In small, steamy kitchens, board cabinets swell at their edges within a few years. Households that rent or refit such rooms need a kitchen cabinet set that survives steam, splashes and mopping: a counter with a worktop to prepare food on, and a matching cabinet on the wall above. Pots and plates go behind doors and cutlery into drawers. Cups and glasses stay in sight and within reach without opening anything.

The set fills one free wall beside a cooker. It has no sink, hob or wiring. A small workshop will build it, and two people will fit it with hand tools.

| Need | Target or limit |
|---|---|
| Volume | 300 sets a year |
| Cost to make one set | at most 1,500 dollars |
| Free wall | 2,200 mm long, solid masonry |
| Cooker at one end | 850 mm high; counter's edge within 5 mm of it |
| Floor | up to 8 mm out of level |
| Reach from the wall, handles included | counter 600 mm, wall cabinet 380 mm |
| Clear height above the worktop | at least 450 mm |
| Dinner plates behind the wall cabinet's doors | 270 mm across |
| Open place for cups | at least 900 mm wide; sags at most 5 mm under 20 kg |
| Load on the worktop | 50 kg |
| Contents of the wall cabinet | 60 kg |
| Each drawer | carries 10 kg, pulls out at least 300 mm |
| Doors | open 90 degrees without passing the unit's ends |
| Misuse | 15 kg hung on the handle of a wall cabinet door |
| Mass of the empty set | at most 90 kg |

The designer's answer:

**1. What the loads ask for**

I take 500 N on the worktop, 100 N in each drawer and 200 N on the open shelf. The wall cabinet gets 300 N on its floor, 200 N on the open shelf and 80 N on each of two end shelves: 660 N, or 67 kg. The worst single cases are a heavy pot by the worktop's front edge and 15 kg hung on the handle of a wall cabinet door.

**2. A skeleton with thin skins, not boxes of board**

Backs, floors, ceiling and ends come to about 4.7 m². In 18 mm particle board, at 12.6 kg/m², they would weigh 59 kg of the 90 allowed, and their edges would still swell. In 1.2 mm aluminium sheet, at 3.2 kg/m², they weigh 15 kg. Such sheet needs a frame, so I use hollow 40 mm bars of 6063-T6 with 1.2 mm walls. Slots in the bars trap the panels, which keep the frame square.

Welded frames lose: the welds would show through the anodising, and each 2 m frame would have to be anodised whole. Bars are sawn, drilled and anodised singly, then plugged or riveted together.

**3. Two metres of storage**

Both units are 2,000 mm wide, which leaves about 100 mm at each end of the wall.

- The counter has four drawers in a 360 mm middle bay and two doors on each side.
- The wall cabinet has a door at each end and an open bay 1,040 mm wide.
- The wall cabinet is 300 mm deep. That leaves 278 mm between its back and the shut door's bars, for a 270 mm plate.
- Its underside hangs about 517 mm above the worktop.

**4. Legs where the sill would sag**

A 1,920 mm sill of 40 mm tube (I ≈ 46,800 mm⁴), taken alone with 500 N at its middle, sags 500 × 1,920³ / (48 × 69,000 × 46,800) = 23 mm. A middle leg under each long sill cuts the clear span to 940 mm and the sag to 2.7 mm. The counter therefore stands on six M8 glides, which adjust 9 mm either way.

**5. Corners that show and corners that don't**

Ten corners, among them the six in plain view, get a ball-nosed nylon joint with three tenons. Crush ribs grip the bar and a rivet locks it. The joint's holes are repeated on every side, so one moulding fits every corner. At 3,000 a year I estimate 5.9 dollars each with the tool, against 31 printed. That is 250 dollars a set, so the cost aim settles it.

Elsewhere hidden angle cleats carry the rails. If the whole 500 N came onto one cleat, its two 3.2 mm rivets would take 250 N each in direct shear, and up to about 670 N with the twist from the tongue's 12.5 mm offset; they are rated at about 750 N. The pull from a load far out on the 30 mm tongue isn't in that sum and must be worked out.

**6. A worktop held under a lip**

A 38 mm particle board top would weigh about 27 kg and could swell. Instead, 3 mm laminate is bonded to 15 mm plywood, about 12 kg together. It slides into a 21 mm channel between a ledge and a lip on the front and side rails, and the upstand covers its rear edge. The remaining 3 mm is a silicone joint. The board has 2 mm of play at each edge, and its four screws pass through 6.5 mm holes, so it can move.

The ledge is 1.2 mm thick and stands out 20 mm. If 500 N at its tip spreads over 400 mm, the stress is 500 × 20 / (400 × 1.2² / 6) = 104 MPa. That is under the 170 MPa yield of 6063-T6, but only if the board spreads the load over at least 245 mm, which isn't shown yet.

**7. Doors that stay inside the ends**

Each front is four mitred bars round a 3 mm laminate infill. Concealed hinges need a 35 mm cup, nearly the whole width of the 38 mm bar, so I use two-knuckle hinges, whose leaves lie behind the door. The pin stands 6.5 mm beside the door's edge. At 90 degrees an outer door's handle reaches 996 mm from the centre line, inside the 1,000 mm end.

With 150 N on a wall door's handle, each hinge takes 150 × 362.5 / 227 = 240 N sideways, or 120 N on each of its two rivets. On the jamb, whose rivets lie 20.5 mm behind the pin, prying makes that about 260 N of pull; the 1.2 mm wall must be checked for it. A 20 N magnetic catch holds each door.

**8. The long open shelf**

It is a folded pan with 22 mm edges turned in by 14 mm. Over 1,040 mm I use 1.5 mm sheet where the other shelves have 1.2 mm. Its flat is (1.5 / 1.2)³ = 1.95 times as stiff.

**9. Hanging the wall cabinet**

Two brackets would need holes drilled exactly level. A 1,300 mm Z-bar is levelled and screwed on first, and a second one riveted to the cabinet hooks over it. With an estimated 20 kg of cabinet, about 860 N hangs on four 6 mm screws, or 215 N each in shear, plus about 110 N of pull, which prying on the rail's flange roughly doubles, to be set against the plugs' rating. Two more screws stop the cabinet from lifting off. Another two tie the counter back, in case someone leans on an open drawer.

**Making 300 sets a year**

- Slotted frame bars and door bars: extruded, in six sections, then sawn, drilled in jigs and anodised 15 µm. Most bars have slots only for the panels they hold. The worktop's front rail shares the side rails' section and so keeps an empty slot in its underside; the upstand has one at its back.
- Mullions, bearers, cleats and Z-bars: stock sections, which need no die.
- Corner joints, feet and upstand ends: moulded PA6, cored to thin walls and drafted.
- Panels, shelves, partitions and drawer boxes: laser-cut 5052, folded where needed, with relief at the corners.
- Laminate and plywood: routed.
- Strikes: laser-cut steel, zinc-plated.
- Bought: handles with M4 at 96 mm, hinges, catches, 450 mm ball slides, glides, tube inserts, gaskets, rivets and screws.

**Putting it together**

1. Rivet the cleats on. Build the counter's rear frame, slide in its back, and add the rear legs.
2. Add floor bearers, end sills and side rails. Slide in floor and worktop, then fit the upstand.
3. Rivet in partitions, shelves and ends.
4. Drive on the front frame, rivet it, and seal the worktop.
5. Level the counter and screw it to the wall.
6. Screw the wall rail on level. Build the wall cabinet likewise, hook it on, and drive its two screws.
7. Fit drawers, catches and doors.

**Check against the brief**

- Volume: not shown. The least order for six extruded sections and the hours of riveting must be worked out.
- Cost: not costed yet; parts, dies and hours must be priced before release. Moulded joints, stock tube for mullions and bearers and one corner joint for all places serve it.
- Wall length: met, 2,002 mm over the rivet heads.
- Cooker: met, the edge is at 850 mm; the worktop itself lies 4 mm lower.
- Floor: met, 9 mm either way.
- Reach: met, about 544 and 344 mm.
- Clear height: met, over 500 mm even with the glides run out.
- Plates: met on the shelves. On the cabinet floor the rails stand 14 mm high and 220 mm apart, so a plate fits only if its rim clears them; a flatter one needs a raised floor, which isn't in the model.
- Open place: width met, 1,040 mm. Sag to be tested; I estimate 4.4 mm, and just under 5 mm with the thinnest stock.
- Worktop load: to be tested, at the front ledge above all.
- Wall cabinet contents: designed for 67 kg; to be tested.
- Drawers: travel met, 330 mm. The slides are rated at 25 kg a pair; the box is to be tested.
- Doors: met; they open 165 degrees or more where there is room.
- Hanging on a handle: to be tested.
- Mass: estimated at 78 kg, to be weighed.
- Steam, splashes and mopping: open. Aluminium doesn't swell, but the worktop's plywood is bare at its edges and underside and needs a sealing coat.

I accept these trade-offs. An inner counter door opened past 90 degrees blocks the drawers. Shelves and hinges are riveted, so they can't be adjusted. The rear ends of the worktop's side rails each hang on one rivet. Six extrusion dies and some 370 rivets a set are a lot for this volume.

design.py (build123d, millimetres) builds the pieces and their assembly, and ends with product, the parts list, where each made piece names the folder of its shop programs. Part 1 of 2:

FILE: design.py
"""Aluminium-framed kitchen cabinet set: a counter with four doors and four drawers, and a wall cabinet."""
from collections import defaultdict
from itertools import permutations

from build123d import *


X, Y, Z = Vector(1, 0, 0), Vector(0, 1, 0), Vector(0, 0, 1)
SIDES, HANDS = (-1, 1), {-1: "left", 1: "right"}
UPRIGHT, DIAGONAL = (Align.CENTER, Align.CENTER, Align.MIN), Plane((0, 0, 0), z_dir=X - Y)

# The two units; their backs lie in the plane y = 0
WIDTH, COUNTER_DEPTH = 2000, 500
CABINET_HEIGHT, CABINET_MID = 545, 1635
CABINET_DEPTH = 300  # a door shuts on a 270 dinner plate
COUNTER_HEIGHT, LEG_ROOM, LEG_END = 850, 95, 25  # above the floor
HINGE_MULLION_X, CATCH_MULLION_X, BAY_MULLION_X = 200, 590, 540

# Frame profiles
BAR, NOSE = 40, 18
WALL = 1.2
SLOT, SLOT_DEPTH, FLARE, EDGE_PLAY = 1.6, 5.5, 0.8, 0.5  # panel slots
TUBE_WIDTH = 40
TUBE_DEPTH = 25
LIP = 20
BOARD, BOARD_CHAMFER, LAMINATE, WORKTOP_PLAY = 15, 2, 3, 2
SEAL, SEAL_DEPTH = 3, 6  # the silicone joint under the lips
BAY_LIP_HEIGHT, BAY_LIP_SETBACK = 12, 2
BAY_LIP_WIDTH, BAY_LIP_HOLES = 20, (-480, 0, 480)

# Fastenings
RIVET, RIVET_HOLE = 3.2, 3.3  # ISO 15977 blind rivets
LARGE_RIVET, LARGE_RIVET_HOLE = 4, 4.2
TENON_GRIP, SPREAD = 3.6, 10  # a rivet for plastics, whose tail spreads wide
CLEAT_BASE, CLEAT_TONGUE, CLEAT_LENGTH, CLEAT_HOLE, CLEAT_PITCH = 20, 30, 21, 14, 10
LOCK_HOLE = 20  # from a bar's end to the rivet through its cleat or tenon
BRACKET, BRACKET_LENGTH, BRACKET_PITCH = 30, 38, 24
FITTING = 3  # thickness of cleats, brackets, Z-bars and hinge leaves
FLANGE_SCREW, FLANGE_SCREW_LENGTH, FLOAT_HOLE, WOOD_PILOT, METAL_PILOT = 3.5, 13, 6.5, 2.5, 2.8
BOARD_SCREW_INSET, BOARD_SCREWS = 12, (-140, 140)

# Wall fixings: a pair of stock Z-bars carries the cabinet, and two screws tie each unit to the wall
WALL_GAP, ZBAR_LENGTH, ZBAR_FLANGE, ZBAR_LIP, ZBAR_TIP, ZBAR_PLAY, ZBAR_HOLE = 6, 1300, 40, 11, 2, 1, 16
HANGER_DROP, HANGER_PITCH = 50, 20  # the hanger's rivets, from the top rail and from each other
RAIL_HOLE, RAIL_SCREWS = 9, (-600, -480, 480, 600)
WALL_SCREW, WALL_SCREW_LENGTH, RAIL_SCREW_LENGTH, WALL_WASHER = 6, 80, 50, 1.6
WALL_SCREW_INSET = 80  # from rail and mullion, in line with a door's opening
SLEEVE, SLEEVE_BORE, SLEEVE_HOLE = 12, 7, 12.5  # the masonry drill and the 8 x 40 plug pass the hole

# Mouldings and feet
TENON, SHORT_TENON, SHORT_TENON_HOLE, TENON_WALL, TENON_PLAY, SHELL, DRAFT = 30, 19, 10, 2.2, 0.3, 3.8, 0.6
RIB_WIDTH, PAD_WIDTH, RIB_LEAD, RIB_BITE = 1.4, 8, 3, 0.045
FOOT_PAD, FOOT_WEB, FOOT_BOSS, BOSS_LENGTH = 3, 2, 16, 21
GLIDE, GLIDE_HEIGHT, GLIDE_FLATS, GLIDE_NECK, GLIDE_THREAD, GLIDE_STUD = 32, 8, 13, 5, 8, 35  # M8

# Sheet pieces
SHEET, BEND_RADIUS, RELIEF = 1.2, 1.2, 1.5
OPEN_SHELF_SHEET, OPEN_SHELF_RADIUS = 1.5, 1.5  # the longest shelf takes the next gauge
SHELF_EDGE, SHELF_RISE, COVER_LENGTH, COVER_HEIGHT = 22, 15, 22, 25
OPEN_SHELF_DEPTH, END_SHELF_DEPTH, PLANK_DEPTH, PLANK_PITCH = 240, 216, 206, 208
SHELF_RETURN, SHELF_HOLES, COVER_DEPTH = 14, (-60, 60), 15
FLANGE, FLANGE_HOLE_INSET = 32, 40  # partitions
BOX_HEIGHT, BOX_TAB, BOX_LAP, BOX_HOLES, ACCESS_HOLE, HEM = 110, 20, 0.04, (-35, 35), 12, 8
SLIDE_LENGTH, SLIDE_HEIGHT, SLIDE_GAP = 450, 35, 13.1  # standard ball slide, which takes 12.7 to 13.5 a side
SLIDE_FIRST_HOLE, SLIDE_PITCH = 35, 352  # its holes in the 32 mm system
SLIDE_TRAVEL, SLIDE_FLANGE, SLIDE_PLAY = 330, 10, 0.1
SLIDE_STOP, STOP_WIDTH, STOP_HEIGHT, STOP_PITCH = 5, 6, 8, 18

# Doors and drawer fronts
FRONT_WIDTH, CABINET_DOOR_WIDTH, OVERLAP, CATCH_OVERLAP, RIM = 364, 414, 6, 8, 4
INNER_SWING, OUTER_SWING = 165, 212  # until a door meets the drawer fronts or its post
DRAWERS, DRAWER_HEIGHT, DRAWER_PITCH = 4, 153, 178
PROFILE, BAND, BAND_HEIGHT, COVE, BEAD_HEIGHT, BEAD_FOOT = 38, 19, 12.5, 21, 16, 11
REEDS, REED_RADIUS, REED_HEIGHT = 5, 3, 0.4
SCREW_WALL, FIXING_LINE, GROOVE_DEPTH, INFILL_PLAY, GASKET, GASKET_SQUEEZE = 2.4, 27, 6, 1, 3, 0.6
KEY_LEG, KEY_WALL, KEY_LENGTH, KEY_PLAY, KEY_SCREW_AT = 50, 8, 9.7, 0.2, 32
M4, M4_HOLE, M4_DRILL = 4, 4.5, 3.3  # screws of keys and handles

# Hinges, catches and handles
LEAF, KNUCKLE, LEAF_INSET, PIN_ASIDE, PIN_OUT, PIN_HEAD = 44, 10, 125, 6.5, 14, 8
PIN, PIN_BORE, HINGE_WASHER, HINGE_PLAY, NOTCH_PLAY = 5, 5.2, 1, 0.3, 1
LEAF_HOLES, LEAF_MARGIN, JAMB_HOLE, JAMB_REACH = (-14, 14), 7, 6.5, 24
CATCH_HOLES, STRIKE_HOLES, STRIKE_SIZE, STRIKE_OFFSET = (-25, 25), (-12, 12), (40, 24), 5.5
CATCH_SCREW, CATCH_SCREW_HOLE, CATCH_PILOT, CATCH_SETTING = 2.9, 3.3, 2.2, 4
STRIKE = 2  # thickness of strikes and catch ears
CATCH_BODY, CATCH_EAR, POLE, POLE_LENGTH, POLE_HEIGHTS = (30, 18, 14), 12, 2, 26, (3, 11)
HANDLE_CENTRES, HANDLE_INSET, POST, POST_TOP, POST_HEIGHT, POST_CAP = 96, 58, 8, 8.6, 20, 2.5
COUNTER_HANDLE_RISE, CABINET_HANDLE_RISE = 132, -84
WAVE = [(0, 0, 15, 5), (18, 9, 13, 5), (33, 7, 10, 4.5), (48, 0, 7, 4), (61, -10, 4, 3)]  # along, aside, wide, thick
HANDLE_THREAD_DEPTH, HANDLE_DRILL_DEPTH, HANDLE_WASHER, HANDLE_SCREW_LENGTH = 10, 13, 0.8, 12

SPAN = WIDTH - 2 * BAR
COUNTER_SPAN, CABINET_SPAN, CABINET_OPENING = (size - 2 * BAR for size in (COUNTER_DEPTH, CABINET_DEPTH, CABINET_HEIGHT))
SILL_Z, RAIL_Z, UPSTAND_Z = LEG_ROOM + BAR, COUNTER_HEIGHT - BAR, COUNTER_HEIGHT - WALL
BOARD_Z = UPSTAND_Z - SEAL - LAMINATE - BOARD
REAR_RAIL_Z, LEDGE = BOARD_Z - BAR, BOARD_Z - RAIL_Z
FRONT_OPENING, FRONT_MID = RAIL_Z - SILL_Z, (RAIL_Z + SILL_Z) / 2
REAR_OPENING, REAR_MID = REAR_RAIL_Z - SILL_Z, (REAR_RAIL_Z + SILL_Z) / 2
COUNTER_DOOR_HEIGHT, CABINET_DOOR_HEIGHT = FRONT_OPENING + 2 * OVERLAP, CABINET_OPENING + 2 * OVERLAP
COUNTER_MULLIONS = (HINGE_MULLION_X, CATCH_MULLION_X)
DRAWER_BAY, OPEN_BAY = 2 * HINGE_MULLION_X - TUBE_WIDTH, 2 * BAY_MULLION_X - TUBE_WIDTH
DRAWER_Z = [FRONT_MID + ((DRAWERS - 1) / 2 - k) * DRAWER_PITCH for k in range(DRAWERS)]
DRAWER_RAIL_Z = [z + DRAWER_PITCH / 2 for z in DRAWER_Z[1:]]
WORKTOP_SIZE = (SPAN - 2 * WORKTOP_PLAY, COUNTER_DEPTH - BAR - 2 * WORKTOP_PLAY)
BOX_WIDTH = DRAWER_BAY - 2 * SLIDE_GAP
PANEL_SEAT = BAR - TUBE_DEPTH  # from a bar's inner corner to the panel's outer face
Y_SLOT, Z_SLOT = Pos(0, PANEL_SEAT - SLOT / 2), Pos(PANEL_SEAT - SLOT / 2, 0) * Rot(Z=90)  # in the faces y = 0 and z = 0
FACE_MID = BAR - TUBE_DEPTH / 2
LINING = TUBE_DEPTH + SHEET  # from a unit's outside to the panel's inner face
CLEAT_SEAT = WALL + CLEAT_HOLE  # from a tube's riveted side to the rivets in its cleat's base
CLEAT_LEVEL = WALL + CLEAT_LENGTH / 2  # from a rail's top to the middle of the cleat that it rests on
BEND = BEND_RADIUS + SHEET
INFILL_INSET, INFILL_Z = PROFILE - GROOVE_DEPTH + INFILL_PLAY, SCREW_WALL + GASKET
KEY_SEAT = WALL + KEY_PLAY
KEY_LINE = KEY_SEAT + KEY_WALL / 2
CORNER_HOLES = [hole for a, b, c in permutations((X, Y, Z)) for hole in  # spot and axis, on each side: it fits any way
                ((FACE_MID * b - LOCK_HOLE * c, a), (BAR * a + (BAR - FACE_MID) * b - LOCK_HOLE * c, -a))]
FOOT_HOLES = [(FACE_MID * b - LOCK_HOLE * Z, a) for a, b in permutations((X, Y))]
ELBOW_HOLES = [(Vector(-SHORT_TENON_HOLE, FACE_MID, BAR), -Z), (FACE_MID * X - LOCK_HOLE * Z, Y)]
PLANK_HOLES = [side * PLANK_PITCH / 2 + hole for side in SIDES for hole in SHELF_HOLES]


def drill(axis, spots, diameter=RIVET_HOLE):
    """Holes through the one wall at each spot."""
    with Locations(*[Plane(spot, z_dir=axis) for spot in spots]):
        Cylinder(diameter / 2, 2.5 * FITTING, mode=Mode.SUBTRACT)


def patch(x0, x1, y0, y1, mode=Mode.ADD):
    with Locations(((x0 + x1) / 2, (y0 + y1) / 2)):
        Rectangle(x1 - x0, y1 - y0, mode=mode)


def turned(*outline):
    with BuildPart() as part:
        with BuildSketch(Plane.XZ):
            Polygon(*outline, align=None)
        revolve()
    return part.part


def pair(pitch, middle=0):
    return [middle + side * pitch / 2 for side in SIDES]


def flange_holes(opening):
    """Four at even steps, so that none lies at the shelf."""
    return [share * (opening / 2 - FLANGE_HOLE_INSET) for share in (-1, -1 / 3, 1 / 3, 1)]


def wall_screws(mullion_x, opening, up):
    return [(x, up * (opening / 2 - WALL_SCREW_INSET)) for x in pair(2 * (mullion_x + WALL_SCREW_INSET))]


def door_leaves(height):
    return pair(height - 2 * LEAF_INSET)


def frame_leaf_holes(height):
    return [z - LEAF - HINGE_WASHER + hole for z in door_leaves(height) for hole in LEAF_HOLES]


def mullion_seats(*centres):
    return [side * (x + TUBE_WIDTH / 2 - CLEAT_SEAT) for x in centres for side in SIDES]


# ---- Frame bars: along x, the inner corner on the axis, the outer faces toward +y and +z

def nosed_square(inset=0, radius=NOSE):
    with BuildSketch() as square:
        patch(inset, BAR - inset, inset, BAR - inset)
        if radius > inset:
            fillet(square.vertices().sort_by(lambda v: v.X + v.Y)[-1], radius - inset)
    return square.sketch


def frame_bar(start, end, slots=(Y_SLOT, Z_SLOT), radius=NOSE):
    """Hollow bar with a flared slot for each panel that it holds."""
    with BuildPart() as bar:
        with BuildSketch(Plane.YZ.offset(start)):
            add(nosed_square(0, radius))
            add(nosed_square(WALL, radius), mode=Mode.SUBTRACT)
            with Locations(*slots):
                patch(0, SLOT_DEPTH + WALL, *pair(SLOT + 2 * WALL))
                patch(0, SLOT_DEPTH, *pair(SLOT), Mode.SUBTRACT)
                RegularPolygon(SLOT / 2 + FLARE, 4, mode=Mode.SUBTRACT)
        extrude(amount=end - start, dir=X)
    return bar.part


def drill_seats(axis, stations):
    """Pairs of holes in an inner face of a frame bar, for the cleats of mullions and bearers."""
    drill(axis, [X * x + (Y + Z - axis) * across for x in stations for across in pair(CLEAT_PITCH, FACE_MID)])


def drill_rests(axis, levels):
    """Pairs of holes in an inner face of a leg, for the cleats that rails rest on."""
    drill(axis, [X * x + (Y + Z - axis) * (BAR - CLEAT_SEAT) for level in levels for x in pair(CLEAT_PITCH, level)])


def drill_tenons(axis, stations, outer=False):
    """A hole in an inner or an outer face of a frame bar, for the rivet that locks a tenon."""
    across, height = (BAR - FACE_MID, BAR) if outer else (FACE_MID, 0)
    drill(axis, [X * x + (Y + Z - axis) * across + axis * height for x in stations], LARGE_RIVET_HOLE)


def make_right_front_leg():
    with BuildPart() as leg:
        add(frame_bar(LEG_END, RAIL_Z, [Y_SLOT]))
        drill_tenons(Y, [LEG_END + LOCK_HOLE])
        drill_tenons(Z, [RAIL_Z - LOCK_HOLE], outer=True)
        drill_rests(Y, [SILL_Z - CLEAT_LEVEL])
        drill_rests(Z, [SILL_Z - CLEAT_LEVEL])
        drill(Z, [(FRONT_MID + x, BAR - JAMB_HOLE, 0) for x in frame_leaf_holes(COUNTER_DOOR_HEIGHT)])
    return leg.part


def make_left_front_leg():
    return mirror(make_right_front_leg(), Plane.YZ)


def make_left_rear_leg():
    with BuildPart() as leg:
        add(frame_bar(LEG_END, UPSTAND_Z))
        drill_tenons(Y, [LEG_END + LOCK_HOLE])
        drill_tenons(Z, [UPSTAND_Z - SHORT_TENON_HOLE], outer=True)
        drill_rests(Y, [SILL_Z - CLEAT_LEVEL, RAIL_Z + CLEAT_LEVEL])
        drill_rests(Z, [SILL_Z - CLEAT_LEVEL, BOARD_Z - CLEAT_LEVEL])
    return leg.part


def make_right_rear_leg():
    return mirror(make_left_rear_leg(), Plane.YZ)


def make_middle_leg():
    with BuildPart() as leg:
        with BuildSketch(Plane.YZ.offset(LEG_END)):
            patch(0, BAR, 0, BAR)
            offset(amount=-WALL, mode=Mode.SUBTRACT)
        extrude(amount=LEG_ROOM - LEG_END)
        drill(Z, [(LEG_ROOM - LOCK_HOLE, y, z) for y in pair(BRACKET_PITCH, BAR / 2) for z in (0, BAR)])
    return leg.part


def square_rail(length, slots=(Y_SLOT, Z_SLOT), level=CLEAT_LEVEL):
    """Its top wall rests on a cleat at each end, and a rivet through its outer side locks it there."""
    with BuildPart() as rail:
        add(frame_bar(*pair(length), slots, WALL))
        drill(Y, [(x, BAR, level) for x in pair(length - 2 * LOCK_HOLE)])
    return rail.part


def long_sill(mullions, *slots):
    with BuildPart() as sill:
        add(square_rail(SPAN, slots))
        drill_seats(Z, mullion_seats(*mullions))
        drill_seats(Y, mullion_seats(*COUNTER_MULLIONS))
        drill(Z, [(x, y, BAR) for x in pair(BAR + 2 * LOCK_HOLE) for y in pair(BRACKET_PITCH, BAR / 2)])
    return sill.part


def make_front_sill():
    return long_sill(COUNTER_MULLIONS, Y_SLOT)


def make_rear_sill():
    return long_sill([HINGE_MULLION_X], Y_SLOT, Z_SLOT)


def make_end_sill():
    return square_rail(COUNTER_SPAN)


def make_worktop_rear_rail():
    with BuildPart() as rail:
        add(square_rail(SPAN, [Z_SLOT], BAR - CLEAT_LEVEL))
        drill_seats(Z, mullion_seats(HINGE_MULLION_X))
    return rail.part


def lipped_rail(length, mitred_ends):
    """The worktop lies on the ledge and under the lip."""
    with BuildPart() as rail:
        with BuildSketch(Plane.XY.offset(BAR), Plane.XY.offset(LEDGE)):
            left, right = (side * (length / 2 - LIP * (side in mitred_ends)) for side in SIDES)
            Polygon((-length / 2, 0), (left, -LIP), (right, -LIP), (length / 2, 0), align=None)
        extrude(amount=-WALL)
        add(frame_bar(*pair(length), [Z_SLOT]))
    return rail.part


def make_worktop_front_rail():
    with BuildPart() as rail:
        add(lipped_rail(SPAN, SIDES))
        drill_tenons(Z, pair(SPAN - 2 * LOCK_HOLE))
        drill_seats(Z, mullion_seats(*COUNTER_MULLIONS))
    return rail.part


def make_worktop_left_rail():
    """It lies on a tenon in front; at the rear, where the board lies on the rear rail, it is riveted to the side of a cleat."""
    front, rear = pair(COUNTER_SPAN - 2 * LOCK_HOLE)
    with BuildPart() as rail:
        add(lipped_rail(COUNTER_SPAN, [-1]))
        drill_tenons(Y, [front], outer=True)
        drill(Y, [(rear, BAR, CLEAT_LEVEL)])
        drill(Z, [(x, -BOARD_SCREW_INSET, LEDGE) for x in BOARD_SCREWS], FLOAT_HOLE)
    return rail.part


def make_worktop_right_rail():
    return mirror(make_worktop_left_rail(), Plane.YZ)


def make_upstand():
    with BuildPart() as upstand:
        add(frame_bar(*pair(SPAN), [Y_SLOT]))
        drill_tenons(Y, pair(SPAN - 2 * LOCK_HOLE))
    return upstand.part


def cabinet_bar(length, slots=(Y_SLOT, Z_SLOT)):
    with BuildPart() as bar:
        add(frame_bar(*pair(length), slots))
        drill_tenons(Z, pair(length - 2 * LOCK_HOLE), outer=True)
    return bar.part


def make_cabinet_rear_rail():
    with BuildPart() as rail:
        add(cabinet_bar(SPAN))
        drill_seats(Z, mullion_seats(BAY_MULLION_X))
    return rail.part


def make_cabinet_front_rail():
    with BuildPart() as rail:
        add(cabinet_bar(SPAN, [Y_SLOT]))
        drill_seats(Z, mullion_seats(BAY_MULLION_X))
        drill(Z, [(x, BAR - BAY_LIP_SETBACK - CLEAT_HOLE, 0) for x in BAY_LIP_HOLES])
    return rail.part


def make_cabinet_rear_post():
    return cabinet_bar(CABINET_OPENING)


def make_cabinet_right_post():
    with BuildPart() as post:
        add(cabinet_bar(CABINET_OPENING, [Y_SLOT]))
        drill(Z, [(x, BAR - JAMB_HOLE, 0) for x in frame_leaf_holes(CABINET_DOOR_HEIGHT)])
    return post.part


def make_cabinet_left_post():
    return mirror(make_cabinet_right_post(), Plane.YZ)


def make_cabinet_end_rail():
    return cabinet_bar(CABINET_SPAN)


# ---- Stock sections, along x

def tube(length):
    """A rivet through the +z side locks each end on its cleat."""
    with BuildPart() as part:
        with BuildSketch(Plane.YZ):
            Rectangle(TUBE_DEPTH, TUBE_WIDTH)
            offset(amount=-WALL, mode=Mode.SUBTRACT)
        extrude(amount=length / 2, both=True)
        drill(Z, [(x, 0, TUBE_WIDTH / 2) for x in pair(length - 2 * LOCK_HOLE)])
    return part.part


def make_right_drawer_mullion():
    with BuildPart() as mullion:
        add(tube(FRONT_OPENING))
        drill(Z, [(x, TUBE_DEPTH / 2 - JAMB_HOLE, TUBE_WIDTH / 2) for x in frame_leaf_holes(COUNTER_DOOR_HEIGHT)])
        seats = [z + TUBE_WIDTH / 2 - CLEAT_SEAT - FRONT_MID for z in DRAWER_RAIL_Z]
        drill(Z, [(x, y, -TUBE_WIDTH / 2) for x in seats for y in pair(CLEAT_PITCH)])
        drill(Y, [(x + REAR_MID - FRONT_MID, -TUBE_DEPTH / 2, 0) for x in flange_holes(REAR_OPENING)])
    return mullion.part


def make_left_drawer_mullion():
    return mirror(make_right_drawer_mullion(), Plane.YZ)


def make_door_mullion():
    with BuildPart() as mullion:
        add(tube(FRONT_OPENING))
        drill(Z, [(x, 0, z) for x in CATCH_HOLES for z in pair(TUBE_WIDTH)], CATCH_PILOT)
    return mullion.part


def make_bay_mullion():
    with BuildPart() as mullion:
        add(tube(CABINET_OPENING))
        drill(Z, [(x, 0, TUBE_WIDTH / 2) for x in CATCH_HOLES], CATCH_PILOT)
        drill(Y, [(x, -TUBE_DEPTH / 2, 0) for x in flange_holes(CABINET_OPENING)])
    return mullion.part


def rear_mullion(opening):
    with BuildPart() as mullion:
        add(tube(opening))
        drill(Y, [(x, -TUBE_DEPTH / 2, 0) for x in flange_holes(opening)])
    return mullion.part


def make_counter_rear_mullion():
    return rear_mullion(REAR_OPENING)


def make_cabinet_rear_mullion():
    """Drilled for the hanger at both ends, so that it serves either hand."""
    with BuildPart() as mullion:
        add(rear_mullion(CABINET_OPENING))
        spots = [(x, TUBE_DEPTH / 2, z) for x in pair(CABINET_OPENING - 2 * HANGER_DROP) for z in pair(HANGER_PITCH)]
        drill(Y, spots, LARGE_RIVET_HOLE)
    return mullion.part


def z_bar(stations, hole):
    """The flange lies on y = 0. The tapered lips of two bars wedge each other, their tips clear of the ledges at z = 0."""
    taper = (WALL_GAP - 2 * ZBAR_TIP) / (ZBAR_LIP - ZBAR_PLAY)
    ledge = WALL_GAP - ZBAR_TIP - taper * ZBAR_LIP
    with BuildPart() as bar:
        with BuildSketch(Plane.YZ):
            Polygon((0, -ZBAR_FLANGE), (FITTING, -ZBAR_FLANGE), (FITTING, -WALL_GAP), (WALL_GAP, -FITTING), (WALL_GAP, ZBAR_LIP),
                    (WALL_GAP - ZBAR_TIP, ZBAR_LIP), (ledge, 0), (0, 0), align=None)
        extrude(amount=ZBAR_LENGTH / 2, both=True)
        drill(Y, [(x, 0, -ZBAR_HOLE) for x in stations], hole)
    return bar.part


def make_wall_rail():
    """Levelled on the wall, which is drilled through its holes."""
    return z_bar(RAIL_SCREWS, RAIL_HOLE)


def make_hanger():
    return z_bar([x for middle in pair(2 * BAY_MULLION_X) for x in pair(HANGER_PITCH, middle)], LARGE_RIVET_HOLE)


def make_wall_sleeve():
    """Carries a wall screw's clamping force from its washer to the wall."""
    return washer(SLEEVE_BORE, SLEEVE, LINING + WALL_GAP)


def make_drawer_rail():
    return tube(DRAWER_BAY)


def make_floor_bearer():
    with BuildPart() as bearer:
        add(tube(COUNTER_SPAN))
        drill(Y, [(x, TUBE_DEPTH / 2, 0) for x in SHELF_HOLES])
    return bearer.part

def angle(width, height, wall, length):
    with BuildPart() as part:
        with BuildSketch(Plane.YZ):
            patch(0, width, 0, wall)
            patch(0, wall, 0, height)
        extrude(amount=length / 2, both=True)
    return part.part


def make_cleat():
    with BuildPart() as cleat:
        add(angle(CLEAT_BASE, CLEAT_TONGUE, FITTING, CLEAT_LENGTH))
        drill(Z, [(x, CLEAT_HOLE, 0) for x in pair(CLEAT_PITCH)])
        drill(Y, [(0, 0, LOCK_HOLE)])
    return cleat.part


def make_leg_bracket():
    with BuildPart() as bracket:
        add(angle(BRACKET, BRACKET, FITTING, BRACKET_LENGTH))
        drill(Z, [(x, LOCK_HOLE, 0) for x in pair(BRACKET_PITCH)])
        drill(Y, [(x, 0, LOCK_HOLE) for x in pair(BRACKET_PITCH)])
    return bracket.part


def make_bay_lip():
    with BuildPart() as lip:
        add(angle(BAY_LIP_WIDTH, BAY_LIP_HEIGHT, WALL, OPEN_BAY - EDGE_PLAY))
        drill(Z, [(x, CLEAT_HOLE, 0) for x in BAY_LIP_HOLES])
    return lip.part


def make_shelf_cover():
    """Closes a front corner of the open shelf."""
    with BuildPart() as cover:
        with BuildSketch(Plane.YZ):
            patch(*pair(COVER_HEIGHT), 0, COVER_DEPTH)
            patch(*pair(COVER_HEIGHT - 2 * WALL), WALL, COVER_DEPTH, Mode.SUBTRACT)
        extrude(amount=COVER_LENGTH / 2, both=True)
    return cover.part


def make_mitre_key():
    """Each leg is tapped M4 for a screw through the back of its bar."""
    with BuildPart() as key:
        add(angle(KEY_LEG, KEY_LEG, KEY_WALL, KEY_LENGTH))
        with BuildSketch(Plane.YZ), Locations(*permutations((KEY_SCREW_AT - KEY_SEAT, KEY_WALL / 2))):
            Circle(M4 / 2)
        extrude(amount=KEY_LENGTH, both=True, mode=Mode.SUBTRACT)
    return key.part


# ---- Mouldings

def tenon(length=TENON):
    """Points to -z. It is open at the bar's slots, so that it springs; four crush ribs with straight crests bear all
    along it, and pads back the rivet holes."""
    with BuildPart() as part:
        with BuildSketch():
            for face in (0, BAR):
                patch(*pair(RIB_WIDTH, BAR / 2), *pair(4 * WALL, face))
            mirror(about=DIAGONAL)
        extrude(amount=RIB_LEAD - length, taper=DRAFT)
        extrude(nosed_square(WALL - RIB_BITE), -length, mode=Mode.INTERSECT)
        chamfer(part.edges().group_by(Axis.Z)[0], TENON_PLAY)
        with BuildSketch():
            patch(*pair(PAD_WIDTH, FACE_MID), WALL, 2 * WALL)
            patch(*pair(PAD_WIDTH, BAR - FACE_MID), BAR - 2 * WALL, BAR - WALL)
            mirror(about=DIAGONAL)
        extrude(amount=RIB_LEAD - length, taper=DRAFT)
        with BuildSketch():
            add(nosed_square(WALL + TENON_PLAY) - nosed_square(WALL + TENON_PLAY + TENON_WALL))
            Rectangle(*[2 * (PANEL_SEAT + WALL + EDGE_PLAY)] * 2, mode=Mode.SUBTRACT)
        extrude(amount=-length, taper=DRAFT)
    return part.part


def ball_block(inset):
    with BuildPart() as block:
        with BuildSketch():
            patch(inset, BAR - inset, inset, BAR - inset)
        extrude(amount=BAR - inset)
        sides = block.faces().filter_by(Axis.Z, reverse=True)
        draft([face for face in sides if inset or face.center().X + face.center().Y > BAR], Plane.XY, DRAFT)
        fillet(block.edges().sort_by(lambda edge: sum(edge.center()))[-3:], NOSE - inset)
    return block.part


def ball_corner():
    with BuildPart() as corner:
        add(ball_block(0))
        add(ball_block(SHELL), mode=Mode.SUBTRACT)
        add(tenon())
    return corner.part


def make_corner_joint(holes=CORNER_HOLES):
    with BuildPart() as joint:
        add(ball_corner())
        add([plane * tenon() for plane in (Plane.YZ, Plane.ZX)])
        for spot, axis in holes:
            drill(axis, [spot], LARGE_RIVET_HOLE)
    return joint.part


def make_right_upstand_end(holes=ELBOW_HOLES):
    """An elbow from the upstand into the rear leg, whose top its flange covers."""
    with BuildPart() as end:
        add(ball_corner())
        split(bisect_by=Plane((0, 0, 0), z_dir=Y.rotate(Axis.X, -DRAFT)))
        with BuildSketch(Plane.YZ):
            Trapezoid(BAR, BAR, 90 - DRAFT, align=Align.MIN)
        extrude(amount=WALL)
        add(Plane((0, BAR, 0), x_dir=Z, z_dir=X) * tenon(SHORT_TENON))
        for spot, axis in holes:
            drill(axis, [spot], LARGE_RIVET_HOLE)
    return end.part


def make_left_upstand_end(holes=ELBOW_HOLES):
    return mirror(make_right_upstand_end(holes), DIAGONAL)


def make_foot(holes=FOOT_HOLES):
    """Plugs a corner leg; four webs carry a boss that is tapped M8 for the glide."""
    with BuildPart() as foot:
        extrude(nosed_square(), FOOT_PAD, taper=DRAFT)
        add(tenon())
        with BuildSketch(), Locations((BAR / 2, BAR / 2)):
            Circle(FOOT_BOSS / 2)
            Rectangle(BAR - 4 * WALL, FOOT_WEB)
            Rectangle(FOOT_WEB, BAR - 4 * WALL)
        extrude(amount=-BOSS_LENGTH, taper=DRAFT)
        with Locations((BAR / 2, BAR / 2)):
            Hole(GLIDE_THREAD / 2)
        for spot, axis in holes:
            drill(axis, [spot], LARGE_RIVET_HOLE)
    return foot.part


# ---- Flat panels

def plate(width, height, thickness):
    with BuildPart() as part:
        with BuildSketch():
            Rectangle(width, height)
        extrude(amount=thickness)
    return part.part


def make_worktop():
    return plate(*WORKTOP_SIZE, LAMINATE)


def make_worktop_board():
    """The chamfer leads it onto the ledges."""
    with BuildPart() as board:
        add(plate(*WORKTOP_SIZE, BOARD))
        chamfer(board.edges().group_by(Axis.Z)[0], BOARD_CHAMFER)
        with Locations(*[(x, y - BAR / 2) for x in pair(SPAN - 2 * BOARD_SCREW_INSET) for y in BOARD_SCREWS]):
            Hole(WOOD_PILOT / 2, FLANGE_SCREW_LENGTH - EDGE_PLAY)
    return board.part


def slot_panel(length, width, rivets_x, rivets_y):
    """Fills an opening and reaches into its four slots; its corners lie close round the legs or corner joints."""
    reach = 2 * (SLOT_DEPTH - EDGE_PLAY)
    with BuildPart() as panel:
        with BuildSketch():
            Rectangle(length + reach, width - 2 * EDGE_PLAY)
            Rectangle(length - 2 * EDGE_PLAY, width + reach)
        extrude(amount=SHEET)
        drill(Z, [(x, y, 0) for x in rivets_x for y in rivets_y])
    return panel.part


def back_panel(mullion_x, opening, up):
    with BuildPart() as back:
        add(slot_panel(SPAN, opening, pair(2 * mullion_x), flange_holes(opening)))
        drill(Z, wall_screws(mullion_x, opening, up), SLEEVE_HOLE)
    return back.part


def make_counter_back():
    return back_panel(HINGE_MULLION_X, REAR_OPENING, 1)


def make_cabinet_back():
    return back_panel(BAY_MULLION_X, CABINET_OPENING, -1)


def make_counter_end():
    return slot_panel(FRONT_OPENING, COUNTER_SPAN, [0], PLANK_HOLES)


def make_cabinet_end():
    return slot_panel(CABINET_OPENING, CABINET_SPAN, [0], SHELF_HOLES)


def make_counter_floor():
    return slot_panel(SPAN, COUNTER_SPAN, [s * x for x in COUNTER_MULLIONS for s in SIDES], SHELF_HOLES)


def make_cabinet_deck():
    return slot_panel(SPAN, CABINET_SPAN, pair(2 * BAY_MULLION_X), SHELF_HOLES)


# ---- Folded sheet: the web's outer face on z = 0, the flanges toward +z

def channel(length, width, height, lip=0, sheet=SHEET, radius=BEND_RADIUS):
    """A U along x; lip turns its edges in."""
    with BuildPart() as part:
        with BuildSketch(Plane.YZ):
            RectangleRounded(width, height if lip else 2 * height, radius + sheet, align=(Align.CENTER, Align.MIN))
            offset(amount=-sheet, mode=Mode.SUBTRACT)
            patch(*pair(width - 2 * lip), height - sheet if lip else height, 2 * height, Mode.SUBTRACT)
        extrude(amount=length / 2, both=True)
    return part.part


def shelf(length, depth, sheet=SHEET, radius=BEND_RADIUS):
    corners = 2 * (radius + sheet + RELIEF)  # what a flange gives up to its two neighbours
    with BuildPart() as pan:
        add(channel(length - corners, depth, SHELF_EDGE, SHELF_RETURN, sheet, radius))
        add(channel(depth - corners, length, SHELF_EDGE, 0, sheet, radius), rotation=(0, 0, 90))
        drill(X, [(x, y, SHELF_RISE) for x in pair(length) for y in SHELF_HOLES])
    return pan.part


def side_bay(middle_bay):
    """From the partition to the end panel."""
    return (WIDTH - middle_bay) / 2 - SHEET - LINING


def make_open_shelf():
    return shelf(OPEN_BAY, OPEN_SHELF_DEPTH, OPEN_SHELF_SHEET, OPEN_SHELF_RADIUS)


def make_cabinet_shelf():
    return shelf(side_bay(OPEN_BAY), END_SHELF_DEPTH)


def make_counter_shelf():
    return shelf(side_bay(DRAWER_BAY), PLANK_DEPTH)


def partition(depth, opening, decks, shelf_holes, slide_holes=()):
    """Flanged all round: at +y for the front mullion, at -y for the back, at its ends for the decks."""
    front, rear, height = depth / 2 - TUBE_DEPTH, LINING - depth / 2, opening + 2 * (BAR - LINING)
    with BuildPart() as part:
        with Locations((0, (front + rear) / 2)):
            add(channel(opening - 2 * RELIEF, front - rear, FLANGE))
        add(channel(depth - 2 * (BAR + RELIEF), height, FLANGE), rotation=(0, 0, 90))
        drill(X, [(up * height / 2, y, TUBE_WIDTH / 2) for up in decks for y in SHELF_HOLES])
        drill(Y, [(x, y, TUBE_WIDTH / 2) for x in flange_holes(opening) for y in (front, rear)])
        drill(Z, shelf_holes)
        if slide_holes:
            drill(Z, slide_holes, LARGE_RIVET_HOLE)
    return part.part


def make_counter_right_partition():
    shelves = [(FRONT_MID - REAR_MID, y, 0) for y in PLANK_HOLES]
    slides = [(z - REAR_MID, y, 0) for z in DRAWER_Z for y in pair(SLIDE_PITCH, (COUNTER_DEPTH - SLIDE_LENGTH) / 2 + RIM)]
    return partition(COUNTER_DEPTH, REAR_OPENING, [-1], shelves, slides)


def make_counter_left_partition():
    return mirror(make_counter_right_partition(), Plane.YZ)


def make_cabinet_partition():
    return partition(CABINET_DEPTH, CABINET_OPENING, SIDES, [(0, y, 0) for y in SHELF_HOLES])


def hemmed_channel(length, width, height):
    """A U whose edges are folded back inside, so that they can't cut a hand."""
    with BuildPart() as part:
        add(channel(length, width, height))
        with BuildSketch(Plane.YZ):
            with Locations(*[(y, height) for y in pair(width - 2 * BEND)]):
                Circle(BEND)
                Circle(BEND_RADIUS, mode=Mode.SUBTRACT)
            patch(*pair(2 * width), 0, height, Mode.SUBTRACT)
            for y in pair(width - 4 * BEND + SHEET):
                patch(*pair(SHEET, y), height - HEM, height)
        extrude(amount=length / 2, both=True)
    return part.part


def make_drawer_box():
    """Tabs of the sides lap over both end walls; wide holes at -y let the drawer front be set true."""
    inside, corner = SLIDE_LENGTH - 2 * (SHEET + BOX_LAP), BEND + 2 * RELIEF
    with BuildPart() as box:
        add(hemmed_channel(BOX_WIDTH - 2 * corner, inside, BOX_HEIGHT))
        add(hemmed_channel(inside - 2 * corner, BOX_WIDTH, BOX_HEIGHT), rotation=(0, 0, 90))
        with Locations(*[lying((s * BOX_WIDTH / 2, 0, (BOX_HEIGHT + corner) / 2), Y, -s * X) for s in SIDES]):
            add(channel(BOX_HEIGHT - corner, SLIDE_LENGTH, BOX_TAB))
        middle = BOX_HEIGHT / 2
        for y, hole in zip(pair(inside), (FLOAT_HOLE, RIVET_HOLE)):
            drill(Y, [(x, y, middle + z) for x in pair(FRONT_WIDTH - 2 * FIXING_LINE) for z in BOX_HOLES], hole)
        drill(Y, [(x, -inside / 2, middle) for x in pair(HANDLE_CENTRES)], ACCESS_HOLE)
        drill(X, [(x, y, middle) for x in pair(BOX_WIDTH) for y in pair(SLIDE_PITCH)], LARGE_RIVET_HOLE)
    return box.part


# ---- Doors and drawer fronts

def door_bar(length, holes=(), diameter=RIVET_HOLE):
    """Along x, the outer edge on y = 0 and the back on z = 0: a reeded band, a bead, the infill's groove, and a rim that shuts
    on the frame."""
    with BuildPart() as bar:
        with BuildSketch(Plane.YZ):
            with Locations((BAND / 2, BAND_HEIGHT + REED_HEIGHT - REED_RADIUS)), GridLocations(BAND / REEDS, 0, REEDS, 1):
                Circle(REED_RADIUS)
            patch(-REED_RADIUS, PROFILE, 0, BAND_HEIGHT, Mode.SUBTRACT)
            with BuildLine():
                bead = ThreePointArc((PROFILE, BEAD_FOOT), ((COVE + PROFILE) / 2, BEAD_HEIGHT), (COVE, BEAD_FOOT))
                Polyline(bead @ 1, (BAND, BAND_HEIGHT), (0, BAND_HEIGHT), (0, 0), (PROFILE, 0), bead @ 0)
            offset(make_face(), -WALL, mode=Mode.SUBTRACT)
            key_web = KEY_SEAT + KEY_WALL + KEY_PLAY
            patch(key_web, key_web + WALL, 0, BAND_HEIGHT)
            patch(0, WALL, -RIM, 0)
            patch(COVE, PROFILE, 0, SCREW_WALL)
            patch(PROFILE - GROOVE_DEPTH - WALL, PROFILE, 0, INFILL_Z + LAMINATE + WALL)
            patch(PROFILE - GROOVE_DEPTH, PROFILE, SCREW_WALL, INFILL_Z + LAMINATE, Mode.SUBTRACT)
        extrude(amount=length / 2, both=True)
        for side in SIDES:
            split(bisect_by=Plane(side * length / 2 * X, z_dir=-side * X - Y))
        drill(Z, [(x, KEY_LINE, 0) for x in pair(length - 2 * KEY_SCREW_AT)], M4_HOLE)
        if holes:
            drill(Z, [(x, FIXING_LINE, 0) for x in holes], diameter)
    return bar.part


def hinge_notches(height, hand):
    return [pair(2 * (LEAF + NOTCH_PLAY) + HINGE_WASHER, hand * (z - (LEAF + HINGE_WASHER) / 2)) for z in door_leaves(height)]


def hinge_stile(height, hand):
    """The rim is notched where the hinges pass."""
    with BuildPart() as stile:
        add(door_bar(height, [z + hole for z in door_leaves(height) for hole in LEAF_HOLES]))
        with BuildSketch():
            for start, end in hinge_notches(height, hand):
                patch(start, end, 0, WALL)
        extrude(amount=-RIM, mode=Mode.SUBTRACT)
    return stile.part


def make_counter_front_bar():
    return door_bar(FRONT_WIDTH)


def make_counter_left_hinge_stile():
    return hinge_stile(COUNTER_DOOR_HEIGHT, -1)


def make_counter_right_hinge_stile():
    return hinge_stile(COUNTER_DOOR_HEIGHT, 1)


def make_counter_catch_stile():
    return door_bar(COUNTER_DOOR_HEIGHT, STRIKE_HOLES, CATCH_PILOT)


def make_drawer_stile():
    return door_bar(DRAWER_HEIGHT, BOX_HOLES, METAL_PILOT)


def make_cabinet_door_bar():
    return door_bar(CABINET_DOOR_WIDTH)


def make_cabinet_left_hinge_stile():
    return hinge_stile(CABINET_DOOR_HEIGHT, -1)


def make_cabinet_right_hinge_stile():
    return hinge_stile(CABINET_DOOR_HEIGHT, 1)


def make_cabinet_catch_stile():
    return door_bar(CABINET_DOOR_HEIGHT, STRIKE_HOLES, CATCH_PILOT)


def infill(width, height, handle):
    """Faced on both sides, so that it serves either hand."""
    with BuildPart() as panel:
        Box(width - 2 * INFILL_INSET, height - 2 * INFILL_INSET, LAMINATE)
        with Locations(handle), GridLocations(HANDLE_CENTRES, 0, 2, 1):
            Hole(M4_HOLE / 2)
    return panel.part


def door_handle(width, rise, hand=-1):
    return Pos(-hand * (width / 2 - HANDLE_INSET), rise) * Rot(Z=90)


def make_counter_door_infill():
    return infill(FRONT_WIDTH, COUNTER_DOOR_HEIGHT, door_handle(FRONT_WIDTH, COUNTER_HANDLE_RISE))


def make_cabinet_door_infill():
    return infill(CABINET_DOOR_WIDTH, CABINET_DOOR_HEIGHT, door_handle(CABINET_DOOR_WIDTH, CABINET_HANDLE_RISE))


def make_drawer_infill():
    return infill(FRONT_WIDTH, DRAWER_HEIGHT, Pos())


def make_strike():
    with BuildPart() as strike:
        with BuildSketch(), Locations((0, -STRIKE_OFFSET)):
            RectangleRounded(*STRIKE_SIZE, STRIKE)
        extrude(amount=STRIKE)
        drill(Z, [(x, 0, 0) for x in STRIKE_HOLES], CATCH_SCREW_HOLE)
    return strike.part


# ---- Bought handles and hinges

def make_handle():
    """A fluted wave on two posts, tapped M4 at the standard 96 mm centres."""
    post = turned((0, 0), (POST / 2, 0), (POST_TOP / 2, POST_HEIGHT), (0, POST_HEIGHT + POST_CAP))
    with BuildPart() as handle:
        for along, aside, wide, thick in [(-x, -y, *size) for x, y, *size in WAVE[:0:-1]] + WAVE:
            with BuildSketch(Plane((along, aside, POST_HEIGHT), x_dir=Y, z_dir=X)):
                with BuildLine():
                    Spline((-wide / 2, 0), (-0.3 * wide, thick), (0, 0.85 * thick), (0.3 * wide, thick), (wide / 2, 0))
                    Line((wide / 2, 0), (-wide / 2, 0))
                make_face()
        loft()
        with GridLocations(HANDLE_CENTRES, 0, 2, 1):
            add(post)
            Hole(M4 / 2, HANDLE_THREAD_DEPTH)
            Hole(M4_DRILL / 2, HANDLE_DRILL_DEPTH)
    return handle.part


def make_frame_leaf():
    """The lower half of a hinge; it wraps round the edge of the opening."""
    jamb = PIN_ASIDE + OVERLAP
    with BuildPart() as leaf:
        with BuildSketch():
            Circle(KNUCKLE / 2)
            patch(*pair(FITTING), 0, PIN_OUT)
            patch(0, jamb, PIN_OUT - FITTING, PIN_OUT)
            patch(jamb, jamb + FITTING, PIN_OUT - FITTING, PIN_OUT + JAMB_REACH)
            Circle(PIN / 2, mode=Mode.SUBTRACT)
        extrude(amount=LEAF / 2, both=True)
        drill(X, [(jamb, PIN_OUT + JAMB_HOLE, z) for z in LEAF_HOLES])
    return leaf.part


def make_door_leaf():
    back = PIN_OUT - RIM
    with BuildPart() as leaf:
        with BuildSketch():
            Circle(KNUCKLE / 2)
            patch(*pair(FITTING), 0, back + FITTING)
            patch(0, PIN_ASIDE + FIXING_LINE + LEAF_MARGIN, back, back + FITTING)
            Circle(PIN_BORE / 2, mode=Mode.SUBTRACT)
        extrude(amount=LEAF / 2, both=True)
        drill(Y, [(PIN_ASIDE + FIXING_LINE, back, z) for z in LEAF_HOLES])
    return leaf.part


def make_hinge_pin():  # drawn in one with the nylon washer between the knuckles
    """Headed at both ends, so that the door can't lift off; the frame leaf ends at z = 0."""
    top = HINGE_WASHER + LEAF + HINGE_PLAY
    with BuildPart() as pin:
        with BuildSketch(Plane.XZ):
            patch(0, PIN / 2, -LEAF, top)
            patch(0, KNUCKLE / 2, 0, HINGE_WASHER)
            for head in (-LEAF - HINGE_WASHER, top):
                patch(0, PIN_HEAD / 2, head, head + HINGE_WASHER)
        revolve()
    return pin.part


# ---- Other bought parts

def blind_rivet(grip, length, diameter=RIVET, spread=0):
    """As set."""
    r, bulb, tail = diameter / 2, spread / 2 or 0.75 * diameter, 1 - length
    return turned((0, 1), (0, tail), (r, tail), (bulb, -grip - 1.5), (bulb, -grip), (r, -grip), (r, 0), (2 * r, 0), (2, 1))


def washer(bore, outside, thickness):
    return turned((bore / 2, 0), (outside / 2, 0), (outside / 2, thickness), (bore / 2, thickness))


def pan_screw(d, length, head, height, point=0):
    tip = [(0.1 * d, -length), (d / 2, point - length)] if point else [(d / 2, -length)]
    return turned((0, height), (0, -length), *tip, (d / 2, 0), (head / 2, 0), (head / 2, height / 2), (head / 3, height))


def make_sheet_rivet():
    return blind_rivet(2 * SHEET, 6)


def make_fitting_rivet():
    return blind_rivet(FITTING + WALL, 8)


def make_leaf_rivet():
    return blind_rivet(FITTING + SCREW_WALL, 10)

def make_long_rivet():
    return blind_rivet(2 * SHEET + WALL, 8)


def make_shelf_rivet():
    return blind_rivet(2 * SHEET + OPEN_SHELF_SHEET, 8)


def make_slide_rivet():
    return blind_rivet(2 * SHEET, 6, LARGE_RIVET)


def make_hanger_rivet():
    return blind_rivet(FITTING + WALL, 8, LARGE_RIVET)


def make_tenon_rivet():  # its three legs are drawn as a disc
    return blind_rivet(TENON_GRIP, 9, LARGE_RIVET, SPREAD)


def make_key_screw():
    return pan_screw(M4, 8, 7.6, 2.2)


def make_handle_screw():
    return pan_screw(M4, HANDLE_SCREW_LENGTH, 8, 3.1)


def make_handle_washer():
    return washer(4.3, 9, HANDLE_WASHER)


def make_catch_screw():
    return pan_screw(CATCH_SCREW, 9.5, 5.5, 2.4, point=2.3)


def make_flange_screw():
    return pan_screw(FLANGE_SCREW, FLANGE_SCREW_LENGTH, 12, 2.4, point=2.8)


def make_wall_screw(length=WALL_SCREW_LENGTH):
    return pan_screw(WALL_SCREW, length, 11.4, 5, point=4.8)


def make_rail_screw():
    return make_wall_screw(RAIL_SCREW_LENGTH)


def make_wall_washer():
    return washer(6.4, 18, WALL_WASHER)


def make_wall_plug():
    return turned((2.2, 0), (2.2, -40), (4, -40), (4, 0))


def make_wall_pad():
    return turned((0, 0), (0, -WALL_GAP), (8.4, -WALL_GAP), (10, 0))


def make_glide():
    """A levelling foot; a 13 mm spanner turns it."""
    with BuildPart() as glide:
        Cylinder(GLIDE / 2, GLIDE_HEIGHT, align=UPRIGHT)
        with BuildSketch(Plane.XY.offset(GLIDE_HEIGHT)):
            RegularPolygon(GLIDE_FLATS / 2, 6, major_radius=False)
        extrude(amount=GLIDE_NECK)
        Cylinder(GLIDE_THREAD / 2, GLIDE_HEIGHT + GLIDE_NECK + GLIDE_STUD, align=UPRIGHT)
    return glide.part


def make_tube_insert():  # drawn solid and without its ribs
    with BuildPart() as insert:
        Box(BAR, BAR, FOOT_PAD, align=(Align.CENTER, Align.CENTER, Align.MAX))
        Box(BAR - 2 * WALL, BAR - 2 * WALL, BOSS_LENGTH, align=UPRIGHT)
        Hole(GLIDE_THREAD / 2)
    return insert.part


def gasket(width, height):
    """A strip that is rolled into the grooves behind an infill; drawn at its free thickness."""
    with BuildPart() as strip:
        with BuildSketch():
            Rectangle(width - 2 * INFILL_INSET, height - 2 * INFILL_INSET)
            offset(amount=INFILL_INSET - PROFILE, mode=Mode.SUBTRACT)
        extrude(amount=(GASKET + GASKET_SQUEEZE) / 2, both=True)
    return strip.part


def make_counter_door_gasket():
    return gasket(FRONT_WIDTH, COUNTER_DOOR_HEIGHT)


def make_cabinet_door_gasket():
    return gasket(CABINET_DOOR_WIDTH, CABINET_DOOR_HEIGHT)


def make_drawer_gasket():
    return gasket(FRONT_WIDTH, DRAWER_HEIGHT)


def make_worktop_sealant():
    """Gunned from above into the joint under the lips and the upstand, and tooled to a fillet."""
    length, width = SPAN - 2 * LIP, COUNTER_SPAN - LIP
    with BuildPart() as bead:
        Box(length + 2 * SEAL_DEPTH, width + 2 * SEAL_DEPTH, SEAL, align=UPRIGHT)
        for z, inset in ((0, SEAL), (SEAL, 0)):
            with BuildSketch(Plane.XY.offset(z)):
                Rectangle(length - 2 * inset, width - 2 * inset)
        loft(mode=Mode.SUBTRACT)
    return bead.part


def make_magnetic_catch():
    """Slots let it be set against the strike of the shut door."""
    face = TUBE_DEPTH / 2 + RIM - STRIKE
    with BuildPart() as catch:
        with BuildSketch():
            SlotCenterToCenter(2 * CATCH_HOLES[1], CATCH_EAR)
            with Locations(*[(x, 0) for x in CATCH_HOLES]):
                SlotCenterToCenter(CATCH_SETTING, CATCH_SCREW_HOLE, rotation=90, mode=Mode.SUBTRACT)
        extrude(amount=STRIKE)
        with Locations((0, face - POLE / 2)):
            Box(*CATCH_BODY, align=(Align.CENTER, Align.MAX, Align.MIN))
        with Locations(*[(0, face - POLE / 2, z) for z in POLE_HEIGHTS]):
            Box(POLE_LENGTH, POLE, POLE)
    return catch.part


def slide_member(height, stop):  # drawn without balls, cage, detent and release lever
    """Along x, about the middle of its two holes."""
    front = -SLIDE_PITCH / 2 - SLIDE_FIRST_HOLE
    with BuildPart() as member:
        with Locations((front + SLIDE_LENGTH / 2, 0)):
            add(channel(SLIDE_LENGTH, height, SLIDE_FLANGE))
        with Locations(*[(front + stop + SLIDE_STOP / 2, y) for y in pair(STOP_PITCH)]):
            Box(SLIDE_STOP, STOP_WIDTH, STOP_HEIGHT, align=UPRIGHT)
        drill(Z, [(x, 0, 0) for x in pair(SLIDE_PITCH)], LARGE_RIVET_HOLE)
    return member.part


def make_slide_outer():
    return slide_member(SLIDE_HEIGHT, stop=0)


def make_slide_inner():
    return slide_member(SLIDE_HEIGHT - 2 * (SHEET + SLIDE_PLAY), stop=SLIDE_STOP + SLIDE_TRAVEL)


# ---- Assembly: each function gives its steps in order, and notes where the copies lie

FRONT, REAR = SIDES
CLEAR, RIVET_CLEAR, SCREW_CLEAR = 40, 12, 100  # travel that frees a tenon or a cleat, a rivet, a wall screw
places = defaultdict(list)
joins, joints, stops, bodies = [], [], [], {"frame": []}


def lying(origin, y, z):
    return Plane(origin, x_dir=y.cross(z), z_dir=z).location


def cornered(origin, a, b, z):
    """For a moulding, whose x and y may change places."""
    return lying(origin, b if a.cross(b).dot(z) > 0 else a, z)


def outward(at):
    return X if at.position.X > 0 else -X


def put(piece, spots, way=None, travel=CLEAR):
    """Copies of a piece come from one way, or each along its own z."""
    steps = defaultdict(list)
    for spot in spots:
        places[piece].append(spot)
        steps[tuple(round(v) for v in way or spot.z_axis.direction)].append(f"{piece}-{len(places[piece])}")
    return [{"put": copies, "from": come, "travel": travel} for come, copies in steps.items()]


def rivets(spots, piece="Fitting rivet"):
    return put(piece, spots, travel=RIVET_CLEAR)


def group(name, steps, way, travel=CLEAR):
    return [{"group": name, "steps": steps}, {"put": ["@" + name], "from": tuple(way), "travel": travel}]


def named(steps):
    return [copy for step in steps for copy in step.get("put") or named(step["steps"]) if copy[0] != "@"]


def joined(steps, how, *others):
    joins.extend([copy, other, how] for copy in named(steps) for other in others)
    return steps


def stuck(steps, piece):
    joins.extend([copy, other, "glue"] for copy, other in zip(named(steps), every(piece)))
    return steps


def seats(tubes, length, toward):
    """Where the cleats stand, at those ends of the tubes that point one way."""
    return [lying((at * Pos(Z=TUBE_WIDTH / 2)).position + toward * length / 2, -at.z_axis.direction, -toward) for at in tubes]


def rest(rail, length, toward, level=CLEAT_LEVEL):
    """Where a leg's cleat stands: on edge in a frame bar, its tongue along the outer side, so that its rivets work in shear."""
    return seats([rail * Pos(0, BAR - TUBE_WIDTH / 2, level) * Rot(X=-90)], length, toward)


def cleated(spots):
    return (put("Cleat", [seat * Pos(0, WALL) for seat in spots])
            + rivets([seat * Pos(x, CLEAT_SEAT, FITTING) for seat in spots for x in pair(CLEAT_PITCH)]))


def locked(spots):
    return rivets([seat * Pos(Z=LOCK_HOLE) * Rot(X=90) for seat in spots])


def pinned(corner, along, across, out, distance=LOCK_HOLE):
    """A rivet through a bar into its tenon; from a corner of the bar's end, the ways along a face, across it and out of it."""
    return rivets([lying(corner + distance * along + FACE_MID * across, along, out)], "Tenon rivet")


def inside(depth, facing, inset):
    """The y that lies so far inside a unit's front or rear."""
    return facing * (depth / 2 - inset) - depth / 2


def mullions(x, depth, facing, z):
    return [lying((s * x, inside(depth, facing, TUBE_DEPTH / 2), z), facing * Y, s * X) for s in SIDES]


def on_flanges(x, depth, facing, z, holes):
    y = inside(depth, facing, SHEET + (LINING if facing == REAR else TUBE_DEPTH))
    return [lying((s * x, y, z + hole), Z, -facing * Y) for s in SIDES for hole in holes]


def on_sides(x, depth, z, offsets=(0,), up=0):
    """Places left and right, counted from a unit's mid-depth; they face outward, unless up or down."""
    return [lying((s * x, y - depth / 2, z), -Y, up * Z if up else s * X) for s in SIDES for y in offsets]


def lining(unit, partitions, depth, bay, back_z, opening, shelf_z, planks, middle_shelf=()):
    """Partitions, shelves and end panels go onto the rear frame."""
    steps, holes = [], [y + hole for y in planks for hole in SHELF_HOLES]
    for piece, at in zip(partitions, on_sides(bay / 2, depth, back_z)):
        steps += put(piece, [at], -Y, depth)
    steps += rivets(on_flanges((bay + TUBE_WIDTH) / 2, depth, REAR, back_z, flange_holes(opening)), "Long rivet")
    for at in on_sides((bay + side_bay(bay)) / 2 + SHEET, depth, shelf_z + SHELF_RISE, planks, up=-1):
        steps += put(f"{unit} shelf", [at], outward(at))
    steps += middle_shelf
    steps += rivets(on_sides(bay / 2 + 2 * SHEET, depth, shelf_z, holes), "Shelf rivet" if middle_shelf else "Sheet rivet")
    steps += put(f"{unit} end", on_sides(WIDTH / 2 - LINING, depth, shelf_z), -Y, depth)
    return steps + rivets(on_sides(WIDTH / 2 - TUBE_DEPTH, depth, shelf_z, holes), "Sheet rivet")


def long_rail(depth, facing, z, up):
    return lying((0, inside(depth, facing, BAR), z), facing * Y, up * Z)


def end_rail(depth, side, z, up):
    return lying((side * SPAN / 2, -depth / 2, z), side * X, up * Z)


BEARERS = [lying((s * x, -COUNTER_DEPTH / 2, LEG_ROOM + TUBE_DEPTH / 2), Z, s * X) for x in COUNTER_MULLIONS for s in SIDES]


def levelled(middle):
    """A glide is screwed in under a leg; it sets the height by 9 either way."""
    return put("Glide", [Pos(middle.X, middle.Y)], -Z)


def sill(piece, facing, standing):
    """A long sill with its middle leg between two brackets, and with the cleats for mullions and floor bearers."""
    at, sole = long_rail(COUNTER_DEPTH, facing, SILL_Z, -1), Vector(0, inside(COUNTER_DEPTH, facing, BAR / 2), LEG_END)
    brackets = [at * lying((s * BAR / 2, BAR / 2, BAR), s * X, Z) for s in SIDES]
    rows = [bracket * Pos(x, 0) for bracket in brackets for x in pair(BRACKET_PITCH)]
    steps = put(piece, [at]) + cleated(standing + seats(BEARERS, COUNTER_SPAN, facing * Y))
    leg = put("Middle leg", [lying((facing * BAR / 2, at.position.Y), facing * Y, -facing * X)], -Z)
    steps += leg + put("Leg bracket", brackets) + rivets([row * Pos(0, LOCK_HOLE, FITTING) for row in rows])
    steps += locked([row * Pos(0, FITTING) * Rot(Z=180) for row in rows])
    return steps + joined(put("Tube insert", [Pos(sole)], -Z), "press", *named(leg)) + levelled(sole)


def long_seats(side, facing):
    spots = rest(long_rail(COUNTER_DEPTH, facing, SILL_Z, -1), SPAN, side * X)
    if facing == REAR:
        spots += rest(long_rail(COUNTER_DEPTH, REAR, REAR_RAIL_Z, 1), SPAN, side * X, BAR - CLEAT_LEVEL)
    return spots


def end_seats(side, facing):
    spots = rest(end_rail(COUNTER_DEPTH, side, SILL_Z, -1), COUNTER_SPAN, facing * Y)
    if facing == REAR:
        spots += rest(end_rail(COUNTER_DEPTH, side, RAIL_Z, 1), COUNTER_SPAN, Y)
    return spots
